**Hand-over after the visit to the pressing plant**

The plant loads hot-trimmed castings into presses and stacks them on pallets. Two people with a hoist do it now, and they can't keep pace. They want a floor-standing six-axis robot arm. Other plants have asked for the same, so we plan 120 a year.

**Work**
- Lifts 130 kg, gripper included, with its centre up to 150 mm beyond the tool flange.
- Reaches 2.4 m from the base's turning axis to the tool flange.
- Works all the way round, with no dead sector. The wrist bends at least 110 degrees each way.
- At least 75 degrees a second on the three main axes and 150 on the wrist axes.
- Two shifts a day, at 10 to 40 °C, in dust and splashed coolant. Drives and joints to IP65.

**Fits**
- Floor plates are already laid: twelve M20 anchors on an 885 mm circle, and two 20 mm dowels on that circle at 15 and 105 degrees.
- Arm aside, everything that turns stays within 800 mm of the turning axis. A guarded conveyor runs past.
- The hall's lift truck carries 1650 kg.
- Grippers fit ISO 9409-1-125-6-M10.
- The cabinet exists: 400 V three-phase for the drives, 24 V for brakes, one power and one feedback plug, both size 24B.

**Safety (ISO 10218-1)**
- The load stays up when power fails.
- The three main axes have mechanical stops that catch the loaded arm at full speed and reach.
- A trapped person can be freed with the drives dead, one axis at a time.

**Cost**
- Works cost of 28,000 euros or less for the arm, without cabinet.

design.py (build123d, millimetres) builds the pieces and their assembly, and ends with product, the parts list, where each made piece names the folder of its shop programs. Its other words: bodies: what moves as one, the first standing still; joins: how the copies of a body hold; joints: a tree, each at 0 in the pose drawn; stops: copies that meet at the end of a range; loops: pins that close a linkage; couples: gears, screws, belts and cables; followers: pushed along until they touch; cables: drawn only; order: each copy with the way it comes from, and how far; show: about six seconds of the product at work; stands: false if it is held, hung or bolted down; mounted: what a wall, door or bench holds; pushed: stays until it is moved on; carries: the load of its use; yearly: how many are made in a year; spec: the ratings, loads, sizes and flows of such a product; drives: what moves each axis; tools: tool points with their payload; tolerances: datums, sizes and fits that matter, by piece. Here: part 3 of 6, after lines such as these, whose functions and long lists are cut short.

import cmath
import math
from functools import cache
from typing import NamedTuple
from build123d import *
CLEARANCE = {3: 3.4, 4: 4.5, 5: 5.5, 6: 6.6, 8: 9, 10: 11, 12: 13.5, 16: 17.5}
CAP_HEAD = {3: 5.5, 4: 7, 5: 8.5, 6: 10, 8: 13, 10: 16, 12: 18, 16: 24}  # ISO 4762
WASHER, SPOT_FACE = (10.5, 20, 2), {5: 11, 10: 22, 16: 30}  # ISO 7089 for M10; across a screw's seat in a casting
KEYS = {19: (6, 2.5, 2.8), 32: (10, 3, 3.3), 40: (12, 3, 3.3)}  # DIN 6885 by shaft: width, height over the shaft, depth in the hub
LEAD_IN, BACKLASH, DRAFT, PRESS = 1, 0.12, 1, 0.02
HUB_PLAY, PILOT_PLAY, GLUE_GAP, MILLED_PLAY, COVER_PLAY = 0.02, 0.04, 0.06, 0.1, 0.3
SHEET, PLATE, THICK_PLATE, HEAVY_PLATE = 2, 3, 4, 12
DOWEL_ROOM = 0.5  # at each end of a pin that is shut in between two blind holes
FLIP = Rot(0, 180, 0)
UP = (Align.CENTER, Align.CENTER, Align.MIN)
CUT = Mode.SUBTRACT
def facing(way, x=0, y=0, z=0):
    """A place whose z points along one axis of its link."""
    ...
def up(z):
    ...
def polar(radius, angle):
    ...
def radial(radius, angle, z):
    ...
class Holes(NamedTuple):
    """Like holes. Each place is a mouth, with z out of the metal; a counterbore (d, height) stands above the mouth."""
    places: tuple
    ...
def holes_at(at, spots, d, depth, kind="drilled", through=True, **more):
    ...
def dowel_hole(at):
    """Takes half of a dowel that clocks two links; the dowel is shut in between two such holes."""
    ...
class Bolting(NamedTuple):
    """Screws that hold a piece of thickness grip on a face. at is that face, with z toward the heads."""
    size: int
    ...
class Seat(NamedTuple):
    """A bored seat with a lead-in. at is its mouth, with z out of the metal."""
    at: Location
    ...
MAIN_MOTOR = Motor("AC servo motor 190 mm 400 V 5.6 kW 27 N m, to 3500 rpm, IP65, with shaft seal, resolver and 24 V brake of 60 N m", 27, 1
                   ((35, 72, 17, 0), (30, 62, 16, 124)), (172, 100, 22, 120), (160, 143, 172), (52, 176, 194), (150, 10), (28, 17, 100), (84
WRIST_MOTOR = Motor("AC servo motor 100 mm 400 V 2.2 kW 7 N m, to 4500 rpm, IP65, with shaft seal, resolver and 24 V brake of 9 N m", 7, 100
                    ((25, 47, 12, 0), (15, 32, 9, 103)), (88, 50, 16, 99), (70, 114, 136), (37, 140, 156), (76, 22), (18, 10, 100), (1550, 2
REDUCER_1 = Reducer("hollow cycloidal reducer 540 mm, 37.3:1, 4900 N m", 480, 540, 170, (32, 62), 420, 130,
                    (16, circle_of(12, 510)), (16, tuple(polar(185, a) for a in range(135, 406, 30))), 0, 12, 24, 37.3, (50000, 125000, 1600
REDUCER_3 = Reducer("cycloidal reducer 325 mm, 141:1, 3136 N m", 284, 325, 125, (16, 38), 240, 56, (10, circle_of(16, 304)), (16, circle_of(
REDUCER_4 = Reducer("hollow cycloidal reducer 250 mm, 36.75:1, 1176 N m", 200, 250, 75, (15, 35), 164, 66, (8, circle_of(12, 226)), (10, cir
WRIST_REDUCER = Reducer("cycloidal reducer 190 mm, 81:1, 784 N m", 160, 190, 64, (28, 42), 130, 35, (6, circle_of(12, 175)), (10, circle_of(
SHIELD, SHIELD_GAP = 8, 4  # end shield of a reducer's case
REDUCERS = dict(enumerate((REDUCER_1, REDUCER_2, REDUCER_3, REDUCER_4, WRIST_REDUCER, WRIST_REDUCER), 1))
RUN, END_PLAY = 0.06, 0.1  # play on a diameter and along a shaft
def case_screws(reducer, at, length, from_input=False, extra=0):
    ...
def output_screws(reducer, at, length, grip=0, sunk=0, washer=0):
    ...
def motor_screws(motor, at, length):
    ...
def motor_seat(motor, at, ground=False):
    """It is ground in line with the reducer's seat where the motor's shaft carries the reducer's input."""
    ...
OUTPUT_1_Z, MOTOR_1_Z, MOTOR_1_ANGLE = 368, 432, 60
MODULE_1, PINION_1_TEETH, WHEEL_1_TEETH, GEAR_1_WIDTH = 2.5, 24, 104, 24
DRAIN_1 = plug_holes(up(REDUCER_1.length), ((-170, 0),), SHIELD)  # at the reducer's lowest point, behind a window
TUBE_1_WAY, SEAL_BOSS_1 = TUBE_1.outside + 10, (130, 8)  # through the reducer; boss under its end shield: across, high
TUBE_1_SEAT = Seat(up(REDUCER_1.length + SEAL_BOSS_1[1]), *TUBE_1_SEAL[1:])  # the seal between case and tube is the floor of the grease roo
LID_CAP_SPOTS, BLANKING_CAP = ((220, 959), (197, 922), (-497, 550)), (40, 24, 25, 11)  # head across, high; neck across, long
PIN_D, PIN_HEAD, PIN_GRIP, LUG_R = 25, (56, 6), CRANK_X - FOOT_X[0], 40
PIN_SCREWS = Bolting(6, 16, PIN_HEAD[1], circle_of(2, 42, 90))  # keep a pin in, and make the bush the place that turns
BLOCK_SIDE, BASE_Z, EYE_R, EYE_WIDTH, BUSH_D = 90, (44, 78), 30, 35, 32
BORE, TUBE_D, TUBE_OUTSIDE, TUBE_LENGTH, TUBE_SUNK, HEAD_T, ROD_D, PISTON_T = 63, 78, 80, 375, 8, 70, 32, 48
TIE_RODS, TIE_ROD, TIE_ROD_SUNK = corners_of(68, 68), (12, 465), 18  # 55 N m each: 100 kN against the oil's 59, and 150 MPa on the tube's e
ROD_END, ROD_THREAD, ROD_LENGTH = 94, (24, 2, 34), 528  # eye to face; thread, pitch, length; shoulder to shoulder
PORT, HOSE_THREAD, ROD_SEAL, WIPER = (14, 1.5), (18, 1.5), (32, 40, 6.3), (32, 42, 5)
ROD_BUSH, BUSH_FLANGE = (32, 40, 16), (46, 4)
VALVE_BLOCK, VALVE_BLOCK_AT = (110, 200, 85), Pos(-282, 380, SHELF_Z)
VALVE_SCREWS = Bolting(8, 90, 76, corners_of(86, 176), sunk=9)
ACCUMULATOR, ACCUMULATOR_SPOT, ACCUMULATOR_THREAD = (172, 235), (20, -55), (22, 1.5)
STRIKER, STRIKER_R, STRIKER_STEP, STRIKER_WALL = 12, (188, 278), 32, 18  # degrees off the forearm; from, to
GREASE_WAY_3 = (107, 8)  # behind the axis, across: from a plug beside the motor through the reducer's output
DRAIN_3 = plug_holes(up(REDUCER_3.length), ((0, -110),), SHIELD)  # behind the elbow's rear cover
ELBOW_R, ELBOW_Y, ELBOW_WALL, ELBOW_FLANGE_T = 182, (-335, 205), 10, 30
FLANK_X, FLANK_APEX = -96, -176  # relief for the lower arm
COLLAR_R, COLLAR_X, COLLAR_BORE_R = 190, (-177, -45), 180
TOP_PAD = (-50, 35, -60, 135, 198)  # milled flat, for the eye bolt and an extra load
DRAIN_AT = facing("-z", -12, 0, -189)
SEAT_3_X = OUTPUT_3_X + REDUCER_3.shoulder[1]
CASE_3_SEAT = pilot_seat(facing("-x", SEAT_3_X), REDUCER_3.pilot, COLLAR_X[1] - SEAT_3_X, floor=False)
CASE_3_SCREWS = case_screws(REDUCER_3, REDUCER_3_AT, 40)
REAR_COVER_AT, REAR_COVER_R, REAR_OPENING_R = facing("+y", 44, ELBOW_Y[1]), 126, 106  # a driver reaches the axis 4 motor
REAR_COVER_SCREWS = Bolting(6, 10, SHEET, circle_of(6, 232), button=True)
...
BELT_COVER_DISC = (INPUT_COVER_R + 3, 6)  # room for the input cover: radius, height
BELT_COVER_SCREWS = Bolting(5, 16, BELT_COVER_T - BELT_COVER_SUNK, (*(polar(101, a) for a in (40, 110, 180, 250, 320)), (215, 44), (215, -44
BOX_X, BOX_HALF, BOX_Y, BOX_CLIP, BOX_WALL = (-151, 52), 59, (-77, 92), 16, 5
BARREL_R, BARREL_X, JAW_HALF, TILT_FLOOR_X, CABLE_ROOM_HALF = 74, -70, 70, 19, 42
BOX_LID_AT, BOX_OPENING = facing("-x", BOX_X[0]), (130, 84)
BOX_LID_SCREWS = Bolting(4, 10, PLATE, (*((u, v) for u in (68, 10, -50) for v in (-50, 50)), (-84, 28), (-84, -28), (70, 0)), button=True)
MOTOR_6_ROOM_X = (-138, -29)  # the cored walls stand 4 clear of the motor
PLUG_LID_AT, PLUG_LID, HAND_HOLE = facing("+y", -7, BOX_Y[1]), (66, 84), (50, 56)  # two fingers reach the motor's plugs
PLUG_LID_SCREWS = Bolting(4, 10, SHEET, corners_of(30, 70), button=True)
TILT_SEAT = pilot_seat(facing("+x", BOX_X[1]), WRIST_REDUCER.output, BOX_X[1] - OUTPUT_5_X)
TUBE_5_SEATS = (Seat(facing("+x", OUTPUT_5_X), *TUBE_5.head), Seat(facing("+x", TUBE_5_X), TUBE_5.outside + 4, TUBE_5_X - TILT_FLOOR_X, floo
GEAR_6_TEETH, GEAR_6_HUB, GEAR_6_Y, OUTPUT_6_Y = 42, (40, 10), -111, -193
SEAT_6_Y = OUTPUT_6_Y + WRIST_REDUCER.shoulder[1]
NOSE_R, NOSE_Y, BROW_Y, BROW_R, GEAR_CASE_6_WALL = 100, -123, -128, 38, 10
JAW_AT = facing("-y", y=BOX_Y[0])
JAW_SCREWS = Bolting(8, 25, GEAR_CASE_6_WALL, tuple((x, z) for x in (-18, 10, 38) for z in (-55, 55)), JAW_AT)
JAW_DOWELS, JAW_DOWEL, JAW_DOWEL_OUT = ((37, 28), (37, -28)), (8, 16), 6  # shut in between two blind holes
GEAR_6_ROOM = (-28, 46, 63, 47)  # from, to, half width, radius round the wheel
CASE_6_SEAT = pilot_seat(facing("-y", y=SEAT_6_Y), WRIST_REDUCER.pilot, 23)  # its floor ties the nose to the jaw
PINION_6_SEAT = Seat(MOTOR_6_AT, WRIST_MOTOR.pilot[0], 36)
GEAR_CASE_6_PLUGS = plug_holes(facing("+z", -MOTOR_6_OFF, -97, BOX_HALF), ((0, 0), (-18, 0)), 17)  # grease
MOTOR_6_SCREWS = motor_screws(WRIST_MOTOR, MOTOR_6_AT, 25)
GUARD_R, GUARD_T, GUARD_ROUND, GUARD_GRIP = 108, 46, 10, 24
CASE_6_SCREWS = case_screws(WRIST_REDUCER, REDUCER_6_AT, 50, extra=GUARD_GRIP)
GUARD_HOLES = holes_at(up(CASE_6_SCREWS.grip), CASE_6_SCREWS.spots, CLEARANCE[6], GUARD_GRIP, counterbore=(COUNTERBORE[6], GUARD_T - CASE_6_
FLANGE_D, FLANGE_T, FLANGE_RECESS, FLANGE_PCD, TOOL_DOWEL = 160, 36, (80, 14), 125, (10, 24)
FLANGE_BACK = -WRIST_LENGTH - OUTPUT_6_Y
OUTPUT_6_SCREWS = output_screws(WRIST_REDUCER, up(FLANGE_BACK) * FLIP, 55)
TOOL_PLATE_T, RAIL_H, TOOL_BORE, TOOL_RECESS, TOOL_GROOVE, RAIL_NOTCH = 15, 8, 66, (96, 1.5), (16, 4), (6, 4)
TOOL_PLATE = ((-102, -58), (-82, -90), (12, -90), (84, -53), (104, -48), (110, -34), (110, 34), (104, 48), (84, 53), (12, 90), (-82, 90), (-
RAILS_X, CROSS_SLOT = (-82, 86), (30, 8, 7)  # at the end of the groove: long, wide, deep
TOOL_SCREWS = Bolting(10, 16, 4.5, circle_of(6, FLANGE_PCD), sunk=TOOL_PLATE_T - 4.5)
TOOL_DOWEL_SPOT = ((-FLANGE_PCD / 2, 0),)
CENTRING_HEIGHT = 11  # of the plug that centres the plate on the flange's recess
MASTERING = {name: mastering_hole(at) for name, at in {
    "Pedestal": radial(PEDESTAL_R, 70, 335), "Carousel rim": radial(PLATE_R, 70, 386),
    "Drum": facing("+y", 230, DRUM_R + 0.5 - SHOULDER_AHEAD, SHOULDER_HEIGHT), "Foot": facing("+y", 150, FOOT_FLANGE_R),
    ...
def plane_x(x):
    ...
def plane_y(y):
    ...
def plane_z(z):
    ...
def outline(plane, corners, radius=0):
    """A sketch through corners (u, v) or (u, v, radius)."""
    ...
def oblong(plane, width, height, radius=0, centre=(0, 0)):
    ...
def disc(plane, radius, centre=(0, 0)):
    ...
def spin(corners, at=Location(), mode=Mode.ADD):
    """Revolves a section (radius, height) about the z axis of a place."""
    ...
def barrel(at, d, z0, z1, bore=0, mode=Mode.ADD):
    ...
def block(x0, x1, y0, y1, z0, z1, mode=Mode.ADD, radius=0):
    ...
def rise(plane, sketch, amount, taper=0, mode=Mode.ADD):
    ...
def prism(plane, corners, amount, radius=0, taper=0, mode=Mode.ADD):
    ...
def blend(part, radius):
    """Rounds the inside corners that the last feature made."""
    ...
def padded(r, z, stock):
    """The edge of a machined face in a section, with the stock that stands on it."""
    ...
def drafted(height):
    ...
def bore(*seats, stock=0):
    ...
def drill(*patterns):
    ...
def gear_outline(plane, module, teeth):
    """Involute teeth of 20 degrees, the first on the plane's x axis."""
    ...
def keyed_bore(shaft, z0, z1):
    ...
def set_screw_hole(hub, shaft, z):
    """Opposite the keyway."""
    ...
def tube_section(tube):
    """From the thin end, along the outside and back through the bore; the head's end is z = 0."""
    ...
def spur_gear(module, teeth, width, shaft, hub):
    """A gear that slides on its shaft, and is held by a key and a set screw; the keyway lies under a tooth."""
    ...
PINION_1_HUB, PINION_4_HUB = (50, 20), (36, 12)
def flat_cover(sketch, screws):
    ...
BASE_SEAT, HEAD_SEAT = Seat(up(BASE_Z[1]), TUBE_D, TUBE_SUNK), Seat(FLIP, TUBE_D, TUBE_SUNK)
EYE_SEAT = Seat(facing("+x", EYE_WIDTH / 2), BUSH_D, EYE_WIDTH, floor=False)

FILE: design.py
BASE_HOLES = (holes_at(up(BASE_Z[1]), TIE_RODS, TIE_ROD[0], 20, "tapped", False), holes_at(up(BASE_Z[1] - TUBE_SUNK), ((26, 0),), 4, BASE_Z[1] - BASE_Z[0] - TUBE_SUNK))  # tie rods, vent
BASE_OUTLINE = ((-EYE_R, -EYE_R, EYE_R - 1), (EYE_R, -EYE_R, EYE_R - 1), (EYE_R, BASE_Z[0] - 10, 9), (BLOCK_SIDE / 2, BASE_Z[0] - 10), (BLOCK_SIDE / 2, BASE_Z[0]),
                (-BLOCK_SIDE / 2, BASE_Z[0]), (-BLOCK_SIDE / 2, BASE_Z[0] - 10), (-EYE_R, BASE_Z[0] - 10, 9))

OIL_ROOM = Seat(FLIP * up(-TUBE_SUNK), 52, 28, lead_in=0)
GLAND_SEAT = Seat(OIL_ROOM.at * up(-OIL_ROOM.depth), ROD_SEAL[1], ROD_BUSH[2] + math.ceil(ROD_SEAL[2]))  # the bush shuts the seal in
ROD_WAY = Seat(GLAND_SEAT.at * up(-GLAND_SEAT.depth), ROD_D + 0.3, HEAD_T - WIPER[2] - TUBE_SUNK - OIL_ROOM.depth - GLAND_SEAT.depth, floor=False, lead_in=0)
HEAD_SEATS, WIPER_SEAT = (HEAD_SEAT, OIL_ROOM, GLAND_SEAT, ROD_WAY), Seat(up(HEAD_T), *WIPER[1:], lead_in=0.5)
O_RING, O_RING_GROOVE = (68, 2), (66.8, 72, 1.5)
HEAD_PORT = holes_at(facing("-x", -BLOCK_SIDE / 2, 0, 24), ((0, 0),), HOSE_THREAD[0], BLOCK_SIDE / 2 - OIL_ROOM.d / 2 + 2, "tapped", fine=HOSE_THREAD[1])
HEAD_HOLES = holes_at(FLIP, TIE_RODS, CLEARANCE[TIE_ROD[0]], HEAD_T)
TUBE_MOUTH = (66, 4)  # across, deep: a lead-in of 20 degrees that takes the piston seal at its free size
TUBE_END_SECTION = [(BORE / 2, TUBE_MOUTH[1]), (TUBE_MOUTH[0] / 2, 0), ((TUBE_D - PILOT_PLAY) / 2 - 0.5, 0), ((TUBE_D - PILOT_PLAY) / 2, 0.5), ((TUBE_D - PILOT_PLAY) / 2, TUBE_SUNK + 2), (TUBE_OUTSIDE / 2, TUBE_SUNK + 3)]
PISTON_R, PISTON_SEAL, ROD_RELIEF = BORE / 2 - 0.05, (53, BORE, 8), (21, 4)
PISTON_THREAD = holes_at(up(PISTON_T), ((0, 0),), ROD_THREAD[0], ROD_THREAD[2] + 3, "tapped", False, fine=ROD_THREAD[1])  # blind, so that no oil passes along it
SEAL_SQUEEZE = 1.6  # on a diameter


@cache
def make_balancer_base():
    with BuildPart() as part:
        block(-BLOCK_SIDE / 2, BLOCK_SIDE / 2, -BLOCK_SIDE / 2, BLOCK_SIDE / 2, *BASE_Z)
        prism(plane_x(-EYE_WIDTH / 2), BASE_OUTLINE, EYE_WIDTH)
        bore(BASE_SEAT, EYE_SEAT)
        drill(*BASE_HOLES)
    return part.part


@cache
def make_balancer_head():
    with BuildPart() as part:
        Box(BLOCK_SIDE, BLOCK_SIDE, HEAD_T, align=UP)
        bore(*HEAD_SEATS, WIPER_SEAT)
        barrel(up(TUBE_SUNK), O_RING_GROOVE[1], 0, O_RING_GROOVE[2], O_RING_GROOVE[0], CUT)
        drill(HEAD_HOLES, HEAD_PORT)
    return part.part


@cache
def make_balancer_tube():
    with BuildPart() as part:
        spin(TUBE_END_SECTION + [(r, TUBE_LENGTH - z) for r, z in reversed(TUBE_END_SECTION)])
    return part.part


def rod_end_section(z, way):
    d, pitch, length = ROD_THREAD
    return [(ROD_D / 2 - 0.02, z - way * 2), (ROD_D / 2 - 0.8, z), (ROD_RELIEF[0] / 2, z), (ROD_RELIEF[0] / 2, z + way * ROD_RELIEF[1]), (d / 2, z + way * ROD_RELIEF[1]),
            (d / 2, z + way * (length - 1.5)), (d / 2 - 1.5, z + way * length), (0, z + way * length)]


@cache
def make_balancer_rod():
    with BuildPart() as part:
        spin(rod_end_section(0, -1)[::-1] + rod_end_section(ROD_LENGTH, 1))
    return part.part


@cache
def make_balancer_piston():
    r = PISTON_R
    with BuildPart() as part:
        spin([(0, 0), (r - LEAD_IN, 0), (r, LEAD_IN), (r, PISTON_T - LEAD_IN), (r - LEAD_IN, PISTON_T), (0, PISTON_T)])
        barrel(up(PISTON_T / 2), BORE, -PISTON_SEAL[2] / 2, PISTON_SEAL[2] / 2, PISTON_SEAL[0], CUT)
        drill(PISTON_THREAD)
    return part.part


PIN_SECTION = [(0, PIN_HEAD[1]), (0, -PIN_GRIP), (PIN_D / 2 - 0.02 - LEAD_IN, -PIN_GRIP), (PIN_D / 2 - 0.02, LEAD_IN - PIN_GRIP), (PIN_D / 2 - 0.02, 0), (PIN_HEAD[0] / 2, 0),
               (PIN_HEAD[0] / 2, PIN_HEAD[1] - LEAD_IN), (PIN_HEAD[0] / 2 - LEAD_IN, PIN_HEAD[1])]


@cache
def make_balancer_pin():
    with BuildPart() as part:
        spin(PIN_SECTION)
        drill(PIN_SCREWS.clearance)
    return part.part


GALLERY_Z, GAUGE_SPOT, SWITCH_SPOT, HOSE_Y = 30, (ACCUMULATOR_SPOT[0], 60), (ACCUMULATOR_SPOT[0], 10), 45
ACCUMULATOR_PORT = holes_at(up(VALVE_BLOCK[2]), (ACCUMULATOR_SPOT,), ACCUMULATOR_THREAD[0], 18, "tapped", False, fine=ACCUMULATOR_THREAD[1])
GAUGE_PORTS = holes_at(up(VALVE_BLOCK[2]), (GAUGE_SPOT, SWITCH_SPOT), PORT[0], 14, "tapped", False, fine=PORT[1])
HOSE_PORT = holes_at(facing("+x", VALVE_BLOCK[0] / 2, HOSE_Y, GALLERY_Z), ((0, 0),), HOSE_THREAD[0], 14, "tapped", False, fine=HOSE_THREAD[1])
FILL_PORT, BURST_PORT = (holes_at(facing(way, ACCUMULATOR_SPOT[0], side * VALVE_BLOCK[1] / 2, GALLERY_Z), ((0, 0),), PORT[0], 14, "tapped", False, fine=PORT[1]) for way, side in (("+y", 1), ("-y", -1)))
GALLERIES = (Holes(ACCUMULATOR_PORT.places + GAUGE_PORTS.places, 10, VALVE_BLOCK[2] - GALLERY_Z, through=False), Holes(HOSE_PORT.places, 10, VALVE_BLOCK[0] / 2 - ACCUMULATOR_SPOT[0], through=False),
             Holes(FILL_PORT.places + BURST_PORT.places, 12, VALVE_BLOCK[1] / 2 + 2, through=False))


@cache
def make_valve_block():
    with BuildPart() as part:
        Box(*VALVE_BLOCK, align=UP)
        drill(VALVE_SCREWS.clearance, *GALLERIES, ACCUMULATOR_PORT, GAUGE_PORTS, HOSE_PORT, FILL_PORT, BURST_PORT)
    return part.part


# ================================================================ Elbow housing and forearm
EYE_BOLT_THREAD = holes_at(EYE_BOLT_AT, ((0, 0),), 8, 16, "tapped", False)  # for the elbow housing alone, 70 kg
CLAMP_SCREWS = Bolting(6, 16, 5, ((-10, 0), (10, 0)), CLAMP_AT, button=True)
LOAD_THREADS = holes_at(up(TOP_PAD[4]), ((-25, -40), (15, -40), (-25, 115), (15, 115)), 8, 14, "tapped", False)  # for an extra load
ELBOW_JIG_HOLES = (REAR_COVER_SCREWS.on(REAR_COVER_AT).threads_through(ELBOW_WALL), ENTRY_SCREWS.threads_through(22), CLAMP_SCREWS.threads_through(28),
                   Holes((DRAIN_AT,), BLANKING_CAP[2], 20), RETRACTOR_SCREWS.on(RETRACTOR_AT).threads_through(18), MASTERING["Elbow housing"])


def flank_relief(less):
    """Clears the lower arm when the elbow folds either way. Its two faces that point at axis 3 strike the buffers."""
    apex, far, back = FLANK_APEX - 1.4 * less, ELBOW_R + 20, STRIKER_WALL * bool(less)
    striker = ((STRIKER_R[0], -back), (STRIKER_R[1] + less, -back), (STRIKER_R[1] + less, STRIKER_STEP - less / 2))
    upper = [*(tuple(Vector(-r, h).rotate(Axis.Z, -STRIKER))[:2] for r, h in striker), (apex - far, far), (ELBOW_Y[1] + 10, far)]
    prism(plane_x(FLANK_X + less), [(y, -z) for y, z in upper] + upper[::-1], -120, mode=CUT)


@cache
def make_elbow_housing(stock=0):
    along, front, back = facing("+y"), ELBOW_Y[0] - stock, ELBOW_Y[1]
    flange = ELBOW_Y[0] + ELBOW_FLANGE_T
    with BuildPart() as part:
        spin([(0, front), (RING_R, front), (RING_R, flange - 8), (ELBOW_R, flange), (ELBOW_R, back, 12), (0, back)], along)
        flank_relief(0)
        spin([(0, COLLAR_X[0]), (COLLAR_R, COLLAR_X[0], 3), (COLLAR_R, COLLAR_X[1], 6), (0, COLLAR_X[1])], facing("+x"))
        fillet(part.edges(Select.NEW).filter_by_position(Axis.X, FLANK_X - 1, 0), 3)
        x0, x1, y0, y1, top = TOP_PAD
        prism(plane_z(top - 32), ((x0, y0), (x1, y0), (x1, y1), (x0, y1)), 32 + stock, 10, taper=2 * DRAFT)
        blend(part, 3)
        chamfer(part.faces().sort_by(Axis.Z)[-1].edges(), LEAD_IN + stock)
        spin([(0, 0), (22, 0), (24, -14), (0, -14)], CLAMP_AT)
        spin([(0, 0), (21, 0), (23, -14), (0, -14)], DRAIN_AT)
        blend(part, 4)
        entry = Plane(ENTRY_AT)
        rise(entry, oblong(entry, 78, 78, 10), -16)
        blend(part, 6)
        pad = Plane(RETRACTOR_AT)
        rise(pad, oblong(pad, 66, 64, 8), -14)
        blend(part, 3)
        with BuildPart(mode=CUT):
            spin([(0, front), (RING_SPIGOT[0] / 2 - 4, front), (RING_SPIGOT[0] / 2 - 4, flange - 6), (ELBOW_R - ELBOW_WALL, flange + 12), (ELBOW_R - ELBOW_WALL, back - ELBOW_WALL, 6), (0, back - ELBOW_WALL)], along)
            flank_relief(ELBOW_WALL)
            barrel(facing("+x"), 2 * COLLAR_R, COLLAR_X[0], COLLAR_X[1], mode=CUT)
        spin([(0, COLLAR_X[0]), (COLLAR_BORE_R, COLLAR_X[0]), (COLLAR_BORE_R, SEAT_3_X + 3), (REDUCER_3.flange / 2 + 4, SEAT_3_X + 3), *padded(REDUCER_3.flange / 2 + 1, SEAT_3_X, -stock), (0, SEAT_3_X - stock)], facing("+x"), CUT)
        barrel(REAR_COVER_AT, 2 * REAR_OPENING_R, -ELBOW_WALL, 0, mode=CUT)
        barrel(ENTRY_AT, ENTRY_D, -24, 0, mode=CUT)
        bore(CASE_3_SEAT, RING_REGISTER, stock=stock)
        if not stock:
            drill(CASE_3_SCREWS.threads_through(CASE_3_SEAT.depth), RING_SCREWS.threads, dowel_hole(RING_DOWEL_AT), EYE_BOLT_THREAD, LOAD_THREADS, *ELBOW_JIG_HOLES)
    return part.part


@cache
def make_rear_cover():
    return flat_cover(disc(Plane.XY, REAR_COVER_R), REAR_COVER_SCREWS)


@cache
def make_axis_4_gear_case(stock=0):
    along, joint, rear = facing("+y"), ELBOW_Y[0] + stock, MOTOR_4_Y + stock
    spigot, web = (RING_SPIGOT[0] - COVER_PLAY) / 2 + stock, ELBOW_Y[0] + RING_SPIGOT[1]
    step = [(spigot - 1, web)] if stock else [(spigot, web - LEAD_IN), (spigot - LEAD_IN, web)]
    with BuildPart() as part:
        spin([(0, RING_Y), (RING_FACE_R, RING_Y, 12), (RING_R - drafted(RING_RIM), ELBOW_Y[0] - RING_RIM, 8), (RING_R, joint), (spigot, joint), *step, (130, web), (126, SEAT_4_Y + 28, 6), (112, SEAT_4_Y + 30, 4), (108, SEAT_4_Y + 50, 8),
              (86, SEAT_4_Y + 52, 4), (84, rear), (0, rear)], along)
        pad = plane_y(web)
        rise(pad, oblong(pad, WRIST_MOTOR.side + 4, WRIST_MOTOR.side + 4, 14, (MOTOR_4_OFF - 1, 0)), web - rear, taper=DRAFT)
        rise(pad, disc(pad, MOTOR_4_BOSS_R, (MOTOR_4_OFF, 0)), web - rear, taper=DRAFT)
        bore(*GEAR_CASE_4_SEATS, stock=stock)
        if not stock:
            bore(*GEAR_CASE_4_REAR_SEATS)
            drill(RING_SCREWS.clearance, CASE_4_SCREWS.threads, MOTOR_4_SCREWS.threads, GEAR_CASE_4_CLAMPS, GEAR_CASE_4_PLUGS, dowel_hole(RING_DOWEL_AT * FLIP), MASTERING["Axis 4 gear case"])
    return part.part


@cache
def make_axis_4_pinion():
    return spur_gear(WRIST_MODULE, PINION_4_TEETH, WRIST_GEAR_WIDTH, WRIST_MOTOR.shaft[0], PINION_4_HUB)


@cache
def make_axis_4_cable_tube():
    with BuildPart() as part:
        spin(tube_section(TUBE_4))
    return part.part


# The forearm tube stands along z, from its root (z = 0 is the face on the reducer) to the wrist.
FOREARM_AT = facing("-y", y=OUTPUT_4_Y)
TUBE_END, ROOT_LIP, ROOT_LAND, ROOT_WAY = OUTPUT_4_Y - FOREARM_END, 4, 13, TUBE_4.bore + 3
ROOT_SCREWS = OUTPUT_4_SCREWS._replace(at=Location())
NECK_THREADS = NECK_SCREWS._replace(at=up(TUBE_END)).threads
FOREARM_DOWELS = (dowel_hole(Pos(ROOT_DOWEL_R, 0) * FLIP), dowel_hole(Pos(-NECK_CIRCLE_R, 0, TUBE_END)))
SLEEVE_SEAT = WEAR_SLEEVE[0] + 4 * PRESS
FOREARM_THREAD = Holes((radial(125.5, 194, 144),), 5, 5, "tapped", False)  # spare, for a tool's cable clip


@cache
def make_forearm_tube(stock=0):
    root, hole, mouth, lead = SLEEVE_SEAT / 2 + stock, ROOT_WAY / 2 - stock, NECK_SPIGOT[0] / 2 - stock, LEAD_IN * (not stock)
    recess, end = REDUCER_4.output / 2 - stock, TUBE_END + stock

    def corner(r, z, dr, dz):
        return [(r + dr * lead, z), (r, z + dz * lead)] if lead else [(r, z)]

    with BuildPart() as part:
        spin([(hole, -stock), (recess, -stock), *corner(recess, -ROOT_LIP - stock, 1, 1)[::-1], *corner(root, -ROOT_LIP - stock, -1, 1), (root, ROOT_LAND - stock), (FOREARM_R + 0.7 * stock, ROOT_LAND - stock),
              *([(FOREARM_R + 0.7 * stock, ROOT_LAND + 24)] if stock else []), (FOREARM_R, ROOT_LAND + 27), (NECK_R5, end), *corner(mouth, end, 1, -1), (mouth, TUBE_END - 32 + 0.8 * stock), (NECK_R5 - FOREARM_WALL + 1, TUBE_END - 58, 10),
              (FOREARM_R - FOREARM_WALL - 1, ROOT_T, 14), (hole, ROOT_T)])
        barrel(Location(), 2 * ROOT_PAD[1], ROOT_T, ROOT_SCREWS.grip + stock, 2 * ROOT_PAD[0])
        if not stock:
            bore(Seat(FLIP, *TUBE_4.head))
            drill(ROOT_SCREWS.clearance, NECK_THREADS, *FOREARM_DOWELS, FOREARM_THREAD, MASTERING["Forearm tube"])
    return part.part


# ================================================================ Wrist
MITRE_ROOM = Seat(MOTOR_5_AT * up(-4), 62, NECK_Y + NECK_SPIGOT[1] - 4 - CROSS_SHAFT_Y + 31, lead_in=0)
CABLE_5_HOLES = (holes_at(facing("+x", CHEEK_5_X[1], CABLE_5_Y, CABLE_5_Z), ((0, 0),), CABLE_WAY, CHEEK_5_X[1] + 46),
                 holes_at(facing("+y", CABLE_5_X, NECK_Y + NECK_SPIGOT[1], CABLE_5_Z), ((0, 0),), CABLE_WAY, 38))
NECK_PILOT = NECK_SPIGOT[0] - PILOT_PLAY - MILLED_PLAY
MITRE_GALLERIES = Holes(MITRE_PLUGS.places, MITRE_PLUGS.core, NECK_R5 - 3 - MITRE_ROOM.d / 2)


def cheek_plan(plane, less=0):
    upper = ((0, CHEEK_5_R, 0), *CHEEK_5_FLANK, (NECK_Y, CHEEK_5_HALF, 4))
    with BuildSketch(plane) as plan:
        Circle(CHEEK_5_R)
        add(outline(Plane.XY, (*((y, -z, r) for y, z, r in upper), *upper[::-1])))
        if less:
            offset(amount=-less)
    return plan.sketch


@cache
def make_wrist_housing(stock=0):
    along, seat = facing("+y"), NECK_Y - NECK_FLANGE_T - NECK_SCREWS.sunk
    spigot, lead = NECK_PILOT / 2 + stock, LEAD_IN * (not stock)
    rear = NECK_Y + NECK_SPIGOT[1] + stock
    with BuildPart() as part:
        spin([(0, THROAT_R - 14), (NECK_R5 - 30, THROAT_R - 14), (NECK_R5, 150), (NECK_R5, NECK_Y + stock), (spigot, NECK_Y + stock), *([(spigot, rear - lead)] if lead else []), (spigot - lead, rear), (0, rear)], along)
        for side in (-1, 1):  # channels beside the spine, and pockets for the screws
            block(-NECK_R5, SPINE_FOOT, *(THROAT_R - 20, seat), *sorted((side * SPINE_HALF, side * NECK_R5)), CUT)
            for angle in NECK_ANGLES[:3]:
                pocket = plane_y(seat).rotated((0, -side * angle, 0))
                rise(pocket, oblong(pocket, 54, SPOT_FACE[10] + 4, 12, (117, 0)), seat - THROAT_R + 20, mode=CUT)
        block(-NECK_R5, SPINE_FOOT, THROAT_R - 20, seat, -SPINE_HALF, SPINE_HALF, CUT)
        block(SPINE_X, SPINE_FOOT, THROAT_R - 6, seat, -SPINE_HALF, SPINE_HALF)
        barrel(facing("+x"), 2 * THROAT_R, -NECK_R5 - 5, CHEEK_5_X[0], mode=CUT)
        extrude(cheek_plan(plane_x(CHEEK_5_X[0])), CHEEK_5_X[1] - CHEEK_5_X[0] + stock, dir=(1, 0, 0))
        floor, step = -NOSE_Y - SCOOP_PLAY, -SEAT_6_Y - SCOOP_PLAY
        for side in (-1, 1):  # scoops for the hand at full tilt; they follow its nose and ring, and so leave a wall of 11 round the mitre gears
            tilted = Rot(side * SWING, 0, 0) * facing("-y")
            spin([(0, floor), (NOSE_R + SCOOP_PLAY, floor, 3), (NOSE_R + SCOOP_PLAY, step), (GUARD_R + SCOOP_PLAY, step, 2), (GUARD_R + SCOOP_PLAY, 300), (0, 300)], tilted, CUT)
            prism(Plane(tilted), ((SPINE_FOOT, -JAW_HALF - 2), (CHEEK_5_X[0], -JAW_HALF - 2), (CHEEK_5_X[0], JAW_HALF + 2), (SPINE_FOOT, JAW_HALF + 2)), floor + 1, mode=CUT)
        # cable well under the lid, and the room of the mitre gears
        for x, low, high in ((SPINE_X, -12, 12), (SPINE_X + 16, CABLE_5_Z - 11, 0)):
            prism(plane_z(low), ((x, CABLE_5_Y - 11), (-44, CABLE_5_Y - 11), (-44, 160, 8), (CABLE_5_X + 12, 194, 4), (x, 194)), high - low, mode=CUT)
        barrel(CARTRIDGE_AT, CARTRIDGE_D + 2, -CARTRIDGE_X[1] - 8, -CHEEK_SEATS[3].depth, mode=CUT)
        for at in MITRE_PLUGS.places:
            barrel(at, 16, 0, 5, mode=CUT)
        bore(MITRE_ROOM._replace(at=MOTOR_5_AT * up(stock), depth=MITRE_ROOM.depth + 4 + stock))
        bore(*CHEEK_SEATS, motor_seat(WRIST_MOTOR, MOTOR_5_AT), stock=stock)
        if not stock:
            drill(NECK_SCREWS.clearance, MOTOR_5_SCREWS.threads, CASE_5_SCREWS.threads, CARTRIDGE_SCREWS.on(CARTRIDGE_AT).threads, BELT_COVER_SCREWS.on(BELT_COVER_AT).threads,
                  SPINE_LID_SCREWS.on(SPINE_LID_AT).threads, TENSIONER_SCREW.on(TENSIONER_AT).threads, *CABLE_5_HOLES, BRIDGE_SCREWS.threads, LEAD_PLATE_SCREWS.threads,
                  MITRE_GALLERIES, MITRE_PLUGS, dowel_hole(NECK_DOWEL_AT), MASTERING["Wrist housing"])
    return part.part


@cache
def make_spine_lid():
    return flat_cover(oblong(Plane.XY, *SPINE_LID, 3), SPINE_LID_SCREWS)


INPUT_COVER_FIT = WRIST_REDUCER.pilot + MILLED_PLAY


@cache
def make_input_cover():
    seal, lip, top = INPUT_5_SEAL[1] / 2, INPUT_COVER_FIT / 2, INPUT_COVER_SCREWS.grip
    with BuildPart() as part:
        spin([(seal, 0), (lip, 0), (lip, 0.5 - INPUT_COVER_LIP), (lip + 0.5, -INPUT_COVER_LIP), (INPUT_COVER_R, -INPUT_COVER_LIP), (INPUT_COVER_R, top), (seal + 0.5, top), (seal, top - 0.5)])
        drill(INPUT_COVER_SCREWS.clearance, INPUT_COVER_PLUGS)
    return part.part


@cache
def make_lead_bridge():
    with BuildSketch() as plan:
        add(outline(Plane.XY, BRIDGE_OUTLINE, 5))
        Circle(BRIDGE_GROMMET[0] / 2, mode=CUT)
    return flat_cover(plan.sketch, BRIDGE_SCREWS._replace(at=Location(), grip=SHEET))


@cache
def make_lead_plate():
    with BuildSketch() as plan:
        add(outline(Plane.XY, LEAD_PLATE, 3))
        with Locations(*LEAD_SOCKET_SPOTS):
            Circle(LEAD_SOCKET_THREAD[0] / 2 + 0.1, mode=CUT)
    return flat_cover(plan.sketch, LEAD_PLATE_SCREWS._replace(at=Location(), grip=SHEET))


# The cartridge and the cross shaft count from the underside of the cartridge's flange. Each bearing's outer ring stands against a shoulder:
# the mitre gear's thrust reaches the inner one through the shims, and a circlip behind the outer one holds the shaft the other way.
CARTRIDGE_NOSE, BEARING_Z = CARTRIDGE_X[0] - CARTRIDGE_X[1], (CARTRIDGE_X[0] - CARTRIDGE_X[1], CARTRIDGE_FLANGE[1] - SHAFT_BEARING[2])
CARTRIDGE_BORE, CARTRIDGE_SEAT, SHAFT_GROOVE = CROSS_SHAFT_SEAL[1], SHAFT_BEARING[1] - PRESS / 2, (19, 1.3)  # seats M6; groove to DIN 471


@cache
def make_bearing_cartridge():
    r, rim, top, seat = (CARTRIDGE_D - PILOT_PLAY) / 2, CARTRIDGE_FLANGE[0] / 2, CARTRIDGE_FLANGE[1], CARTRIDGE_SEAT
    with BuildPart() as part:
        spin([(CARTRIDGE_BORE / 2, CARTRIDGE_NOSE), (r - LEAD_IN, CARTRIDGE_NOSE), (r, CARTRIDGE_NOSE + LEAD_IN), (r, 0), (rim, 0), (rim, top), (CARTRIDGE_BORE / 2, top)])
        bore(Seat(up(top), seat, SHAFT_BEARING[2], lead_in=0.5), Seat(up(CARTRIDGE_NOSE) * FLIP, seat, SHAFT_BEARING[2], lead_in=0.5))
        drill(CARTRIDGE_SCREWS.clearance)
    return part.part


MITRE_NOSE = 21  # from the apex to the end of a mitre gear's shaft
SHAFT_Z = tuple(x - CARTRIDGE_X[1] for x in (MITRE_NOSE, MITRE[3] + SHIMS[2], PULLEY_X, PULLEY_X + PULLEY_WIDTH))
SHAFT_KEYS, SHAFT_KEY = ((SHAFT_Z[0] + SHAFT_Z[1] - SHIMS[2]) / 2, (SHAFT_Z[2] + SHAFT_Z[3]) / 2), (16, 3.5)  # middles; length, depth in the shaft
END_R, JOURNAL_R, COLLAR_5_R = WRIST_MOTOR.shaft[0] / 2, SHAFT_BEARING[0] / 2 + 0.005, CROSS_SHAFT_SEAL[0] / 2
CROSS_SHAFT_SECTION = [(0, SHAFT_Z[0]), (END_R - 0.5, SHAFT_Z[0]), (END_R, SHAFT_Z[0] + 0.5), (END_R, SHAFT_Z[1]), (JOURNAL_R, SHAFT_Z[1]), (JOURNAL_R, BEARING_Z[0] + SHAFT_BEARING[2]),
                       (COLLAR_5_R, BEARING_Z[0] + SHAFT_BEARING[2]), (COLLAR_5_R, BEARING_Z[1] - 2), (COLLAR_5_R - 0.8, BEARING_Z[1]), (JOURNAL_R, BEARING_Z[1]), (JOURNAL_R, SHAFT_Z[2]), (END_R, SHAFT_Z[2]),
                       (END_R, SHAFT_Z[3] - 0.5), (END_R - 0.5, SHAFT_Z[3]), (0, SHAFT_Z[3])]


@cache
def make_cross_shaft():
    with BuildPart() as part:
        spin(CROSS_SHAFT_SECTION)
        barrel(up(CARTRIDGE_FLANGE[1]), 2 * COLLAR_5_R, 0, SHAFT_GROOVE[1], SHAFT_GROOVE[0], CUT)
        with BuildSketch(plane_y(WRIST_MOTOR.shaft[0] / 2 - SHAFT_KEY[1])):
            with Locations(*((0, z) for z in SHAFT_KEYS)):
                SlotOverall(SHAFT_KEY[0], KEYS[WRIST_MOTOR.shaft[0]][0], rotation=90)
        extrude(amount=-2 * SHAFT_KEY[1], mode=CUT)
    return part.part


@cache
def make_axis_5_cable_tube():
    with BuildPart() as part:
        spin(tube_section(TUBE_5))
    return part.part


def hump_plan(plane, radius):
    with BuildSketch(plane) as plan:
        with Locations((CROSS_SHAFT_Y / 2 - 3, 0)):
            SlotCenterToCenter(CROSS_SHAFT_Y - 6, 2 * radius)
    return plan.sketch

@cache
def make_belt_cover(stock=0):
    with BuildPart() as part:
        extrude(cheek_plan(plane_z(-stock), -2 * drafted(stock)), BELT_COVER_T + stock, dir=(0, 0, 1), taper=2 * DRAFT)
        extrude(hump_plan(plane_z(0), HUMP_R), HUMP_H, dir=(0, 0, 1), taper=2 * DRAFT)
        blend(part, 3)
        fillet(part.faces().sort_by(Axis.Z)[-1].edges(), 12)
        r, height = BELT_COVER_DISC
        spin([(0, 0), (r + HUMP_WALL + 2, 0), (r + HUMP_WALL, height + HUMP_WALL, 3), (0, height + HUMP_WALL)])
        spin([(0, -4), (r + 0.5, -4), (r, height), (0, height)], mode=CUT)
        with BuildPart(mode=CUT) as room:
            extrude(hump_plan(plane_z(-4), HUMP_R - HUMP_WALL), HUMP_H - HUMP_WALL + 4, dir=(0, 0, 1), taper=2 * DRAFT)
            fillet(room.faces().sort_by(Axis.Z)[-1].edges(), 12 - HUMP_WALL)
        if not stock:
            drill(BELT_COVER_SCREWS.clearance)
    return part.part


def box_plan(less=0, front=BOX_Y[0]):
    """The motor box as seen along axis 5; its rear corners are clipped to swing past the neck."""
    half, back, clip = BOX_HALF - less, BOX_Y[1] - less, BOX_CLIP - 0.6 * less
    return (front, -half), (back - clip, -half), (back, clip - half), (back, half - clip), (back - clip, half), (front, half)


TILT_DOWELS = holes_at(JAW_AT, JAW_DOWELS, JAW_DOWEL[0], JAW_DOWEL[1] - JAW_DOWEL_OUT + DOWEL_ROOM, "reamed", False)
BARREL_THREADS = holes_at(facing("-x", BARREL_X), tuple((u, v) for u in (-18, 18) for v in (-64, 64)), 5, 8, "tapped", False)  # spare, for a tool's cable bracket
TILT_JIG_HOLES = (BARREL_THREADS, PLUG_LID_SCREWS.on(PLUG_LID_AT).threads, MASTERING["Tilting body"])


@cache
def make_tilting_body(stock=0):
    front, top, sole = BOX_Y[0] - stock, BOX_X[0] - stock, BOX_X[1] + stock
    with BuildPart() as part:
        prism(plane_x(top), box_plan(front=front), sole - top)
        with BuildSketch(plane_x(BARREL_X)):
            Circle(BARREL_R)
            add(oblong(Plane.XY, -front, 2 * JAW_HALF, 0, (front / 2, 0)))
        extrude(amount=sole - BARREL_X)
        # rooms of the motor and of its cables
        prism(plane_x(MOTOR_6_ROOM_X[0]), box_plan(BOX_WALL, front), MOTOR_6_ROOM_X[1] - MOTOR_6_ROOM_X[0], mode=CUT)
        prism(plane_x(BARREL_X), box_plan(BOX_HALF - CABLE_ROOM_HALF, front), TILT_FLOOR_X - BARREL_X, mode=CUT)
        rise(plane_x(top), oblong(plane_x(top), *BOX_OPENING, 10, (4, 0)), 20, mode=CUT)
        rise(Plane(PLUG_LID_AT), oblong(Plane(PLUG_LID_AT), *HAND_HOLE, 8), -20, mode=CUT)
        bore(TILT_SEAT, stock=stock)
        if not stock:
            bore(*TUBE_5_SEATS)
            drill(OUTPUT_5_SCREWS.threads, JAW_SCREWS.threads, TILT_DOWELS, BOX_LID_SCREWS.on(BOX_LID_AT).threads, *TILT_JIG_HOLES)
    return part.part


@cache
def make_box_lid():
    return flat_cover(outline(Plane.XY, [(-y, z) for y, z in reversed(box_plan())], 2), BOX_LID_SCREWS)


@cache
def make_plug_lid():
    return flat_cover(oblong(Plane.XY, *PLUG_LID, 4), PLUG_LID_SCREWS)


GEAR_CASE_6_DOWELS = Holes(tuple(at * FLIP for at in TILT_DOWELS.places), JAW_DOWEL[0], JAW_DOWEL_OUT + DOWEL_ROOM, "reamed", False)


def gear_6_room(less=0):
    x0, x1, half, radius = GEAR_6_ROOM
    with BuildSketch(plane_y(BOX_Y[0] - GEAR_CASE_6_WALL - less)) as plan:
        add(oblong(Plane.XY, x1 - x0 - 2 * less, 2 * (half - less), 8.5 - less, ((x0 + x1) / 2, 0)))
        Circle(radius - less)
        add(oblong(Plane.XY, 20, 2 * half, 0, (x1 + 10 - less, 0)), mode=CUT)
    return plan.sketch


@cache
def make_axis_6_gear_case(stock=0):
    back = BOX_Y[0] + stock
    with BuildPart() as part:
        prism(plane_z(-BOX_HALF), ((BOX_X[0], BROW_Y, BROW_R), (0, BROW_Y), (0, back), (BOX_X[0], back)), 2 * BOX_HALF)
        block(BARREL_X, BOX_X[1], NOSE_Y - 5, back, -JAW_HALF, JAW_HALF)
        spin([(0, SEAT_6_Y - stock), (NOSE_R, SEAT_6_Y - stock), (NOSE_R - drafted(28), NOSE_Y, 4), (0, NOSE_Y)], facing("+y"))
        extrude(gear_6_room(stock), 50, dir=(0, -1, 0), mode=CUT)
        bore(CASE_6_SEAT, PINION_6_SEAT, stock=stock)
        if not stock:
            drill(CASE_6_SCREWS.threads, MOTOR_6_SCREWS.threads, JAW_SCREWS.clearance, GEAR_CASE_6_DOWELS, GEAR_CASE_6_PLUGS)
    return part.part


@cache
def make_axis_6_gear():
    return spur_gear(WRIST_MODULE, GEAR_6_TEETH, WRIST_GEAR_WIDTH, WRIST_MOTOR.shaft[0], GEAR_6_HUB)


GUARD_RECESS = (WRIST_REDUCER.flange + 1, WRIST_REDUCER.shoulder[1] - WRIST_REDUCER.shoulder[0])
GUARD_BORE, GUARD_GAP, GUARD_STEP = FLANGE_D + 1, 0.5, (20, 3)


@cache
def make_guard_ring():
    band, step = GUARD_STEP
    with BuildPart() as part:
        spin([(GUARD_RECESS[0] / 2, GUARD_GAP), (GUARD_R - LEAD_IN, GUARD_GAP), (GUARD_R, GUARD_GAP + LEAD_IN), (GUARD_R, band), (GUARD_R - step, band + step), (GUARD_R - step, GUARD_T, GUARD_ROUND),
              (GUARD_BORE / 2, GUARD_T), (GUARD_BORE / 2, GUARD_RECESS[1]), (GUARD_RECESS[0] / 2, GUARD_RECESS[1])])
        drill(GUARD_HOLES, MASTERING["Guard ring"])
    return part.part


FLANGE_SEATS = (Seat(Location(), *FLANGE_RECESS), Seat(up(-FLANGE_T) * FLIP, WRIST_REDUCER.output, FLANGE_T + FLANGE_BACK))
FLANGE_DOWEL = holes_at(Location(), TOOL_DOWEL_SPOT, TOOL_DOWEL[0], 15, "reamed", False)
FLANGE_THREADS = holes_at(Location(), TOOL_SCREWS.spots, TOOL_SCREWS.size, 15, "tapped", False)


@cache
def make_output_flange():
    r = (FLANGE_D - PILOT_PLAY) / 2
    with BuildPart() as part:
        spin([(0, -FLANGE_T), (r - LEAD_IN, -FLANGE_T), (r, LEAD_IN - FLANGE_T), (r, -LEAD_IN), (r - LEAD_IN, 0), (0, 0)])
        bore(*FLANGE_SEATS)
        drill(FLANGE_THREADS, FLANGE_DOWEL, OUTPUT_6_SCREWS.threads, MASTERING["Output flange"])
    return part.part


CENTRING_R = ((TOOL_BORE - PILOT_PLAY) / 2, (FLANGE_RECESS[0] - PILOT_PLAY) / 2)
CENTRING_SECTION = [(0, CENTRING_HEIGHT), (CENTRING_R[0] - LEAD_IN, CENTRING_HEIGHT), (CENTRING_R[0], CENTRING_HEIGHT - LEAD_IN), (CENTRING_R[0], -END_PLAY), (CENTRING_R[1], -END_PLAY),
                    (CENTRING_R[1], LEAD_IN - FLANGE_RECESS[1]), (CENTRING_R[1] - LEAD_IN, -FLANGE_RECESS[1]), (0, -FLANGE_RECESS[1])]


@cache
def make_centring_plug():
    with BuildPart() as part:
        spin(CENTRING_SECTION)
    return part.part


PLATE_DOWEL = holes_at(up(TOOL_PLATE_T), TOOL_DOWEL_SPOT, TOOL_DOWEL[0], TOOL_PLATE_T, "reamed")
TOOL_PLATE_SEATS = (Seat(up(TOOL_PLATE_T), *TOOL_RECESS, lead_in=0), Seat(up(TOOL_PLATE_T - TOOL_RECESS[1]), TOOL_BORE, TOOL_PLATE_T - TOOL_RECESS[1], floor=False))


def tool_groove():
    with BuildSketch(plane_z(TOOL_PLATE_T - TOOL_GROOVE[1])) as groove:
        SlotCenterPoint((RAILS_X[1] / 2, 0), (RAILS_X[1] - TOOL_GROOVE[0] / 2 - 2, 0), TOOL_GROOVE[0])
    return groove.sketch


@cache
def make_tool_plate():
    top = TOOL_PLATE_T + RAIL_H
    with BuildPart() as part:
        prism(Plane.XY, TOOL_PLATE, top)
        block(*RAILS_X, -100, 100, TOOL_PLATE_T, top, CUT)
        block(-110, RAILS_X[0], -RAIL_NOTCH[0] / 2, RAIL_NOTCH[0] / 2, top - RAIL_NOTCH[1], top, CUT)
        extrude(tool_groove(), TOOL_GROOVE[1], mode=CUT)
        with BuildSketch(plane_z(TOOL_PLATE_T - CROSS_SLOT[2])):
            with Locations((RAILS_X[1] - CROSS_SLOT[1] / 2 - 1, 0)):
                SlotOverall(*CROSS_SLOT[:2], rotation=90)
        extrude(amount=CROSS_SLOT[2], mode=CUT)
        bore(*TOOL_PLATE_SEATS)
        drill(TOOL_SCREWS.clearance, PLATE_DOWEL)
    return part.part


# ================================================================ Bought motors and reducers
def ring(outside, inside, z0, z1):
    with BuildPart() as part:
        barrel(Location(), outside, z0, z1, inside)
    return part.part


def feather(shaft, z0, z1):
    """The DIN 6885 key that comes fitted in a shaft."""
    width, height, _ = KEYS[shaft]
    plane = plane_y(shaft / 2 + height)
    rise(plane, oblong(plane, width - PILOT_PLAY, z1 - z0, width / 2 - 0.5, (0, (z0 + z1) / 2)), height + 2)


def socket_places(motor):
    _, half_pitch, z = motor.plug
    return tuple(facing("+y", x, motor.side / 2, z) for x in (half_pitch, -half_pitch))


@cache
def make_motor_housing(motor):
    (_, front, front_width, front_z), (_, rear, rear_width, rear_z) = motor.bearings
    body_end, socket = motor.length - motor.tail[1], motor.plug[0] - 5
    with BuildPart() as part:
        rise(Plane.XY, oblong(Plane.XY, motor.side, motor.side, 6), motor.flange)
        with BuildSketch():
            Rectangle(motor.side, motor.side)
            Rectangle(*[motor.screws[1] - CAP_HEAD[motor.screws[0]] - 4] * 2, rotation=45, mode=Mode.INTERSECT)
        extrude(amount=body_end)
        barrel(Location(), motor.tail[0], body_end, motor.length)
        pilot, depth = (motor.pilot[0] - PILOT_PLAY) / 2, motor.pilot[1]
        spin([(0, 0), (pilot, 0), (pilot, 0.5 - depth), (pilot - 0.5, -depth), (0, -depth)])
        for at in socket_places(motor):
            barrel(at, socket, 0, 10)
            prism(Plane(at), ((-1, 0), (1, 0), (1, socket / 2 + 1), (-1, socket / 2 + 1)), 10)
        rooms = ((front - 10, -depth), (front, front_z), (motor.stator[0], front_z + front_width + 2), (rear, motor.stator[3] + 2), (motor.brake[0], rear_z + rear_width),
                 (motor.resolver[0], motor.brake[2] + 1), (0, motor.resolver[2] + 1))
        spin([(0, -depth), *(corner for (d, z), (_, end) in zip(rooms, rooms[1:]) for corner in ((d / 2, z), (d / 2, end))), (0, rooms[-1][1])], mode=CUT)
        drill(motor_screws(motor, Location(), 0).clearance)
    return part.part


@cache
def make_motor_stator(motor):
    outside, inside, z0, z1 = motor.stator
    r, hole, head = outside / 2, inside / 2, (z1 - z0) // 6
    with BuildPart() as part:
        spin([(hole + 3, z0, 3), (r - 5, z0, 3), (r - 5, z0 + head), (r, z0 + head), (r, z1 - head), (r - 5, z1 - head), (r - 5, z1, 3), (hole + 3, z1, 3), (hole + 3, z1 - head),
              (hole, z1 - head), (hole, z0 + head), (hole + 3, z0 + head)])
    return part.part


@cache
def make_motor_rotor(motor):
    (front, _, front_width, front_z), (rear, _, _, rear_z) = motor.bearings
    (d, length), (_, air, z0, z1) = motor.shaft, motor.stator
    steps = ((d, 0.5 - length), (front - RUN, -motor.pilot[1]), (front + 6, front_z + front_width + END_PLAY), (air - 2, z0 + 14), (rear + 6, z1 - 14),
             (rear - RUN, rear_z - END_PLAY), (12, motor.brake[2] + 1), (0, motor.resolver[2]))
    with BuildPart() as part:
        spin([(0, -length), (d / 2 - 0.5, -length), *(corner for (a, z), (_, end) in zip(steps, steps[1:]) for corner in ((a / 2, z), (a / 2, end))), (0, steps[-1][1])])
        feather(d, 2 - length, -length // 4 - 1)
    return part.part


@cache
def make_motor_bearing(motor, end):
    inside, outside, width, z = motor.bearings[end]
    return ring(outside, inside, z, z + width)


@cache
def make_motor_brake(motor):
    return ring(motor.brake[0], motor.bearings[1][0] + 2, *motor.brake[1:])


@cache
def make_resolver(motor):
    return ring(motor.resolver[0], 13, *motor.resolver[1:])


@cache
def make_motor_plug(motor, angled=True):
    """A round plug with a keyway; its cable leaves along y if it is angled, or else along z."""
    d = motor.plug[0]
    with BuildPart() as part:
        spin([(0, 0), (d / 2, 0), (d / 2, 12), (d / 2 - 1, 13), (d / 2 - 1, 1.5 * d, 3), (0, 1.5 * d)])
        if angled:
            barrel(facing("+y", z=d + 1), d - 6, 0, 1.5 * d)
        bore(Seat(FLIP, d - 5, 10, lead_in=0.5))
        block(-1.1, 1.1, 0, (d - 5) / 2 + 1.1, 0, 10, CUT)
    return part.part


def main_bearing_sizes(reducer):
    """Bore, outside, and the heights of the front and the rear one."""
    inside = reducer.output - reducer.race / 2
    return inside, inside + 2 * reducer.race, reducer.nose + reducer.race / 2 + 1, carrier_end(reducer) - 3 - reducer.race


def carrier_end(reducer):
    return reducer.length - SHIELD - SHIELD_GAP


SHIELD_THREADS = {1: DRAIN_1, 3: DRAIN_3, 5: INPUT_COVER_SCREWS.on(up(WRIST_REDUCER.length)).threads_through(SHIELD)}
OUTPUT_WAYS = {3: holes_at(FLIP, ((-GREASE_WAY_3[0], 0),), GREASE_WAY_3[1], carrier_end(REDUCER_3)), 4: dowel_hole(Pos(-ROOT_DOWEL_R, 0) * FLIP)}


@cache
def make_reducer_case(axis, access=0, turn=0):
    """The pin ring with its flange and end shield; with the output turned by "turn", a driver reaches its screws through holes of size "access"."""
    reducer = REDUCERS[axis]
    _, outside, front, rear = main_bearing_sizes(reducer)
    hole = {1: TUBE_1_WAY, 3: 0}.get(axis, reducer.bore) / 2  # axes 1 and 3 are driven from their outputs' side
    r, seat, pins, (z0, z1) = (reducer.pilot - PILOT_PLAY) / 2, outside / 2, reducer.output / 2 + 3, reducer.shoulder
    with BuildPart() as part:
        spin([(seat, reducer.nose), (r - LEAD_IN, reducer.nose), (r, reducer.nose + LEAD_IN), (r, z0), (reducer.flange / 2, z0), (reducer.flange / 2, z1), (r, z1), (r, reducer.length - LEAD_IN),
              (r - LEAD_IN, reducer.length), (hole, reducer.length), (hole, reducer.length - SHIELD), (seat, reducer.length - SHIELD), (seat, rear), (pins, rear),
              (pins, front + reducer.race), (seat, front + reducer.race)])
        if axis == 1:
            barrel(TUBE_1_SEAT.at, SEAL_BOSS_1[0], -SEAL_BOSS_1[1], 0, TUBE_1_WAY)
            bore(TUBE_1_SEAT)
        drill(case_screws(reducer, Location(), 0).clearance, *([holes_at(up(reducer.length) * Rot(0, 0, turn), reducer.output_screws[1], access, SHIELD)] if access else []))
        if axis in SHIELD_THREADS:
            drill(SHIELD_THREADS[axis])
    return part.part


def output_holes(reducer):
    size = reducer.output_screws[0]
    if reducer.through_grip:
        return output_screws(reducer, Location(), 0, sunk=carrier_end(reducer) - reducer.through_grip).clearance
    return holes_at(FLIP, reducer.output_screws[1], size, 2 * size, "tapped", False)


@cache
def make_reducer_output(axis):
    """The carrier, drawn as one with its cranks and cycloidal discs."""
    reducer = REDUCERS[axis]
    inside, _, front, rear = main_bearing_sizes(reducer)
    r, race, end = (reducer.output - PILOT_PLAY) / 2, (inside - RUN) / 2, carrier_end(reducer)
    back = rear + reducer.race + END_PLAY
    with BuildPart() as part:
        spin([(reducer.bore / 2, 0), (r - LEAD_IN, 0), (r, LEAD_IN), (r, front - END_PLAY), (race, front - END_PLAY), (race, back), (r, back), (r, end), (reducer.bore / 2, end)])
        drill(output_holes(reducer))
        if axis in OUTPUT_WAYS:
            drill(OUTPUT_WAYS[axis])
    return part.part


@cache
def make_main_bearing(reducer, end):
    inside, outside, *heights = main_bearing_sizes(reducer)
    return ring(outside, inside, heights[end], heights[end] + reducer.race)


def lip_seal(inside, outside, width, z=0):
    """DIN 3760."""
    r, hole = outside / 2, inside / 2
    with BuildPart() as part:
        spin([(hole + 1, z), (r, z), (r, z + width), (r - 1.5, z + width), (r - 1.5, z + 2), (hole + 2.5, z + 2), (hole + 2.5, z + width - 1), (hole + 1, z + width - 1), (hole - 0.2, z + width - 2), (hole + 1, z + 3)])
    return part.part


@cache
def make_reducer_seal(reducer):
    return lip_seal(reducer.output, main_bearing_sizes(reducer)[1], reducer.race / 2, reducer.nose)


@cache
def make_lip_seal(size):
    return lip_seal(*size)


@cache
def make_sealing_ring(size):
    """The slim kind that is made for needle bearings."""
    inside, outside, width = size
    with BuildPart() as part:
        spin([(inside / 2 + 1, 0), (outside / 2, 0), (outside / 2, width), (inside / 2 + 1, width), (inside / 2 - 0.5, width / 2)])
    return part.part


def input_shaft(reducer, z0, z1, hollow=0):
    """The input's tube, with the collar that runs between the carrier and the end shield."""
    barrel(Location(), reducer.bore - reducer.input_play, z0, z1, hollow)
    barrel(Location(), reducer.bore + 12, carrier_end(reducer) + END_PLAY, reducer.length - SHIELD - END_PLAY, hollow)


PINION_1_Z = OUTPUT_1_Z + 6


@cache
def make_centre_gear_1():
    top, end = OUTPUT_1_Z - PINION_1_Z + 2, REDUCER_1.length - SHIELD - END_PLAY
    with BuildPart() as part:
        extrude(gear_outline(plane_z(top).rotated((0, 0, 90 + 180 / WHEEL_1_TEETH)), MODULE_1, WHEEL_1_TEETH), GEAR_1_WIDTH, dir=(0, 0, -1))
        barrel(Location(), REDUCER_1.bore + 20, top, -END_PLAY)
        input_shaft(REDUCER_1, -END_PLAY, end)
        barrel(Location(), TUBE_1_WAY, top - GEAR_1_WIDTH, end, mode=CUT)
    return part.part


@cache
def make_centre_gear_4():
    face = GEAR_4_Y - OUTPUT_4_Y
    with BuildPart() as part:
        extrude(gear_outline(plane_z(face), WRIST_MODULE, WHEEL_4_TEETH), WRIST_GEAR_WIDTH, dir=(0, 0, 1))
        barrel(Location(), REDUCER_4.bore + 12, REDUCER_4.length + END_PLAY, face)
        input_shaft(REDUCER_4, 4, face)
        barrel(Location(), TUBE_4.outside + 5, 0, face + WRIST_GEAR_WIDTH, mode=CUT)
    return part.part


@cache
def make_input_sleeve(reducer, z0, z1, shaft_from, shaft_to):
    with BuildPart() as part:
        input_shaft(reducer, z0, z1)
        keyed_bore(MAIN_MOTOR.shaft[0], shaft_from, shaft_to)
        bore(Seat(up(z1) if shaft_to == z1 else up(z0) * FLIP, MAIN_MOTOR.shaft[0] + HUB_PLAY, 2))
    return part.part


INPUT_5_BORE = TUBE_5.outside + 2


@cache
def make_input_shaft_5():
    seat, end = PULLEY_X - OUTPUT_5_X, PULLEY_X + PULLEY_WIDTH - OUTPUT_5_X
    with BuildPart() as part:
        input_shaft(WRIST_REDUCER, 2, seat)
        barrel(Location(), INPUT_5_SEAL[0], WRIST_REDUCER.length + END_PLAY, seat)
        barrel(Location(), PULLEY_SEAT, seat, end)
        feather(PULLEY_SEAT, seat + 1, end - TUBE_5_SEAL[2] - 2)
        barrel(Location(), INPUT_5_BORE, 0, end, mode=CUT)
        bore(Seat(up(end), *TUBE_5_SEAL[1:], lead_in=0.5))
    return part.part


@cache
def make_input_shaft_6():
    seat, end, d = GEAR_6_Y - GEAR_6_HUB[1] - OUTPUT_6_Y, GEAR_6_Y + WRIST_GEAR_WIDTH - OUTPUT_6_Y, WRIST_MOTOR.shaft[0]
    with BuildPart() as part:
        input_shaft(WRIST_REDUCER, 2, seat)
        barrel(Location(), WRIST_REDUCER.bore + 8, WRIST_REDUCER.length + END_PLAY, seat)
        barrel(Location(), d, seat, end)
        feather(d, seat + 1, end - 1)
    return part.part


# ================================================================ Bought bearings and drive parts
def rolling_elements(size, grown=0):
    """The ring of balls or rollers, drawn as one, as the section of a turned shape."""
    inside, outside, width = size
    return disc(Plane.XZ, 0.28 * (outside - inside) / 2 + grown, ((inside + outside) / 4, width / 2))


@cache
def make_inner_ring(size):
    inside, outside, width = size
    with BuildPart() as part:
        barrel(Location(), inside + (outside - inside) * 7 / 22, 0, width, inside)
        revolve(rolling_elements(size), Axis.Z)
    return part.part


@cache
def make_outer_ring(size):
    inside, outside, width = size
    with BuildPart() as part:
        barrel(Location(), outside, 0, width, inside + (outside - inside) * 7 / 22 + 0.6)
        revolve(rolling_elements(size, RUN / 2), Axis.Z, mode=CUT)
    return part.part


MITRE_HOLE = set_screw_hole(MITRE_HUB[0], WRIST_MOTOR.shaft[0], MITRE_HUB[1])


@cache
def make_mitre_gear():
    """Straight teeth of 20 degrees; the cone's apex is the origin."""
    module, teeth, face, back = MITRE
    cone, angle = module * teeth / math.sqrt(2), math.radians(20)

    def flank(height):
        roll = math.acos(min(cone * math.cos(angle) / (cone + height), 1))
        half = (math.pi * module / 2 - 0.25) / (2 * cone) + math.tan(angle) - angle - math.tan(roll) + roll
        return math.tan(math.pi / 4 + math.atan(height / cone)), math.degrees(half * math.sqrt(2))

    def heel(height, share=1):
        return (cone + height) * share / math.sqrt(2), (cone - height) * share / math.sqrt(2)

    side = [flank(module * k) for k in (-1.25, -0.6, 0, 0.5, 1.05)]
    rim = [polar(r, 90 + 360 * k / teeth + way * a) for k in range(teeth) for way in (-1, 1) for r, a in side[::-way]]
    toe, root = 1 - face / cone, -1.25 * module
    with BuildPart() as part:
        loft([outline(plane_z(z), [(u * z, v * z) for u, v in rim]) for z in (12, 30)], ruled=True)
        spin([(0, heel(root - 1, toe)[1]), heel(root - 1, toe), heel(module, toe), heel(module), heel(root - 1), (0, heel(root - 1)[1])], mode=Mode.INTERSECT)
        barrel(Location(), MITRE_HUB[0], heel(root - 1)[1], back)
        keyed_bore(WRIST_MOTOR.shaft[0], 0, back)
        drill(MITRE_HOLE)
    return part.part


@cache
def make_keyed_shims():
    with BuildPart() as part:
        barrel(Location(), KEYED_SHIMS, 0, SHIMS[2])
        keyed_bore(WRIST_MOTOR.shaft[0], 0, SHIMS[2])
    return part.part


def pulley_d(teeth):
    return teeth * BELT_PITCH / math.pi - 1.14
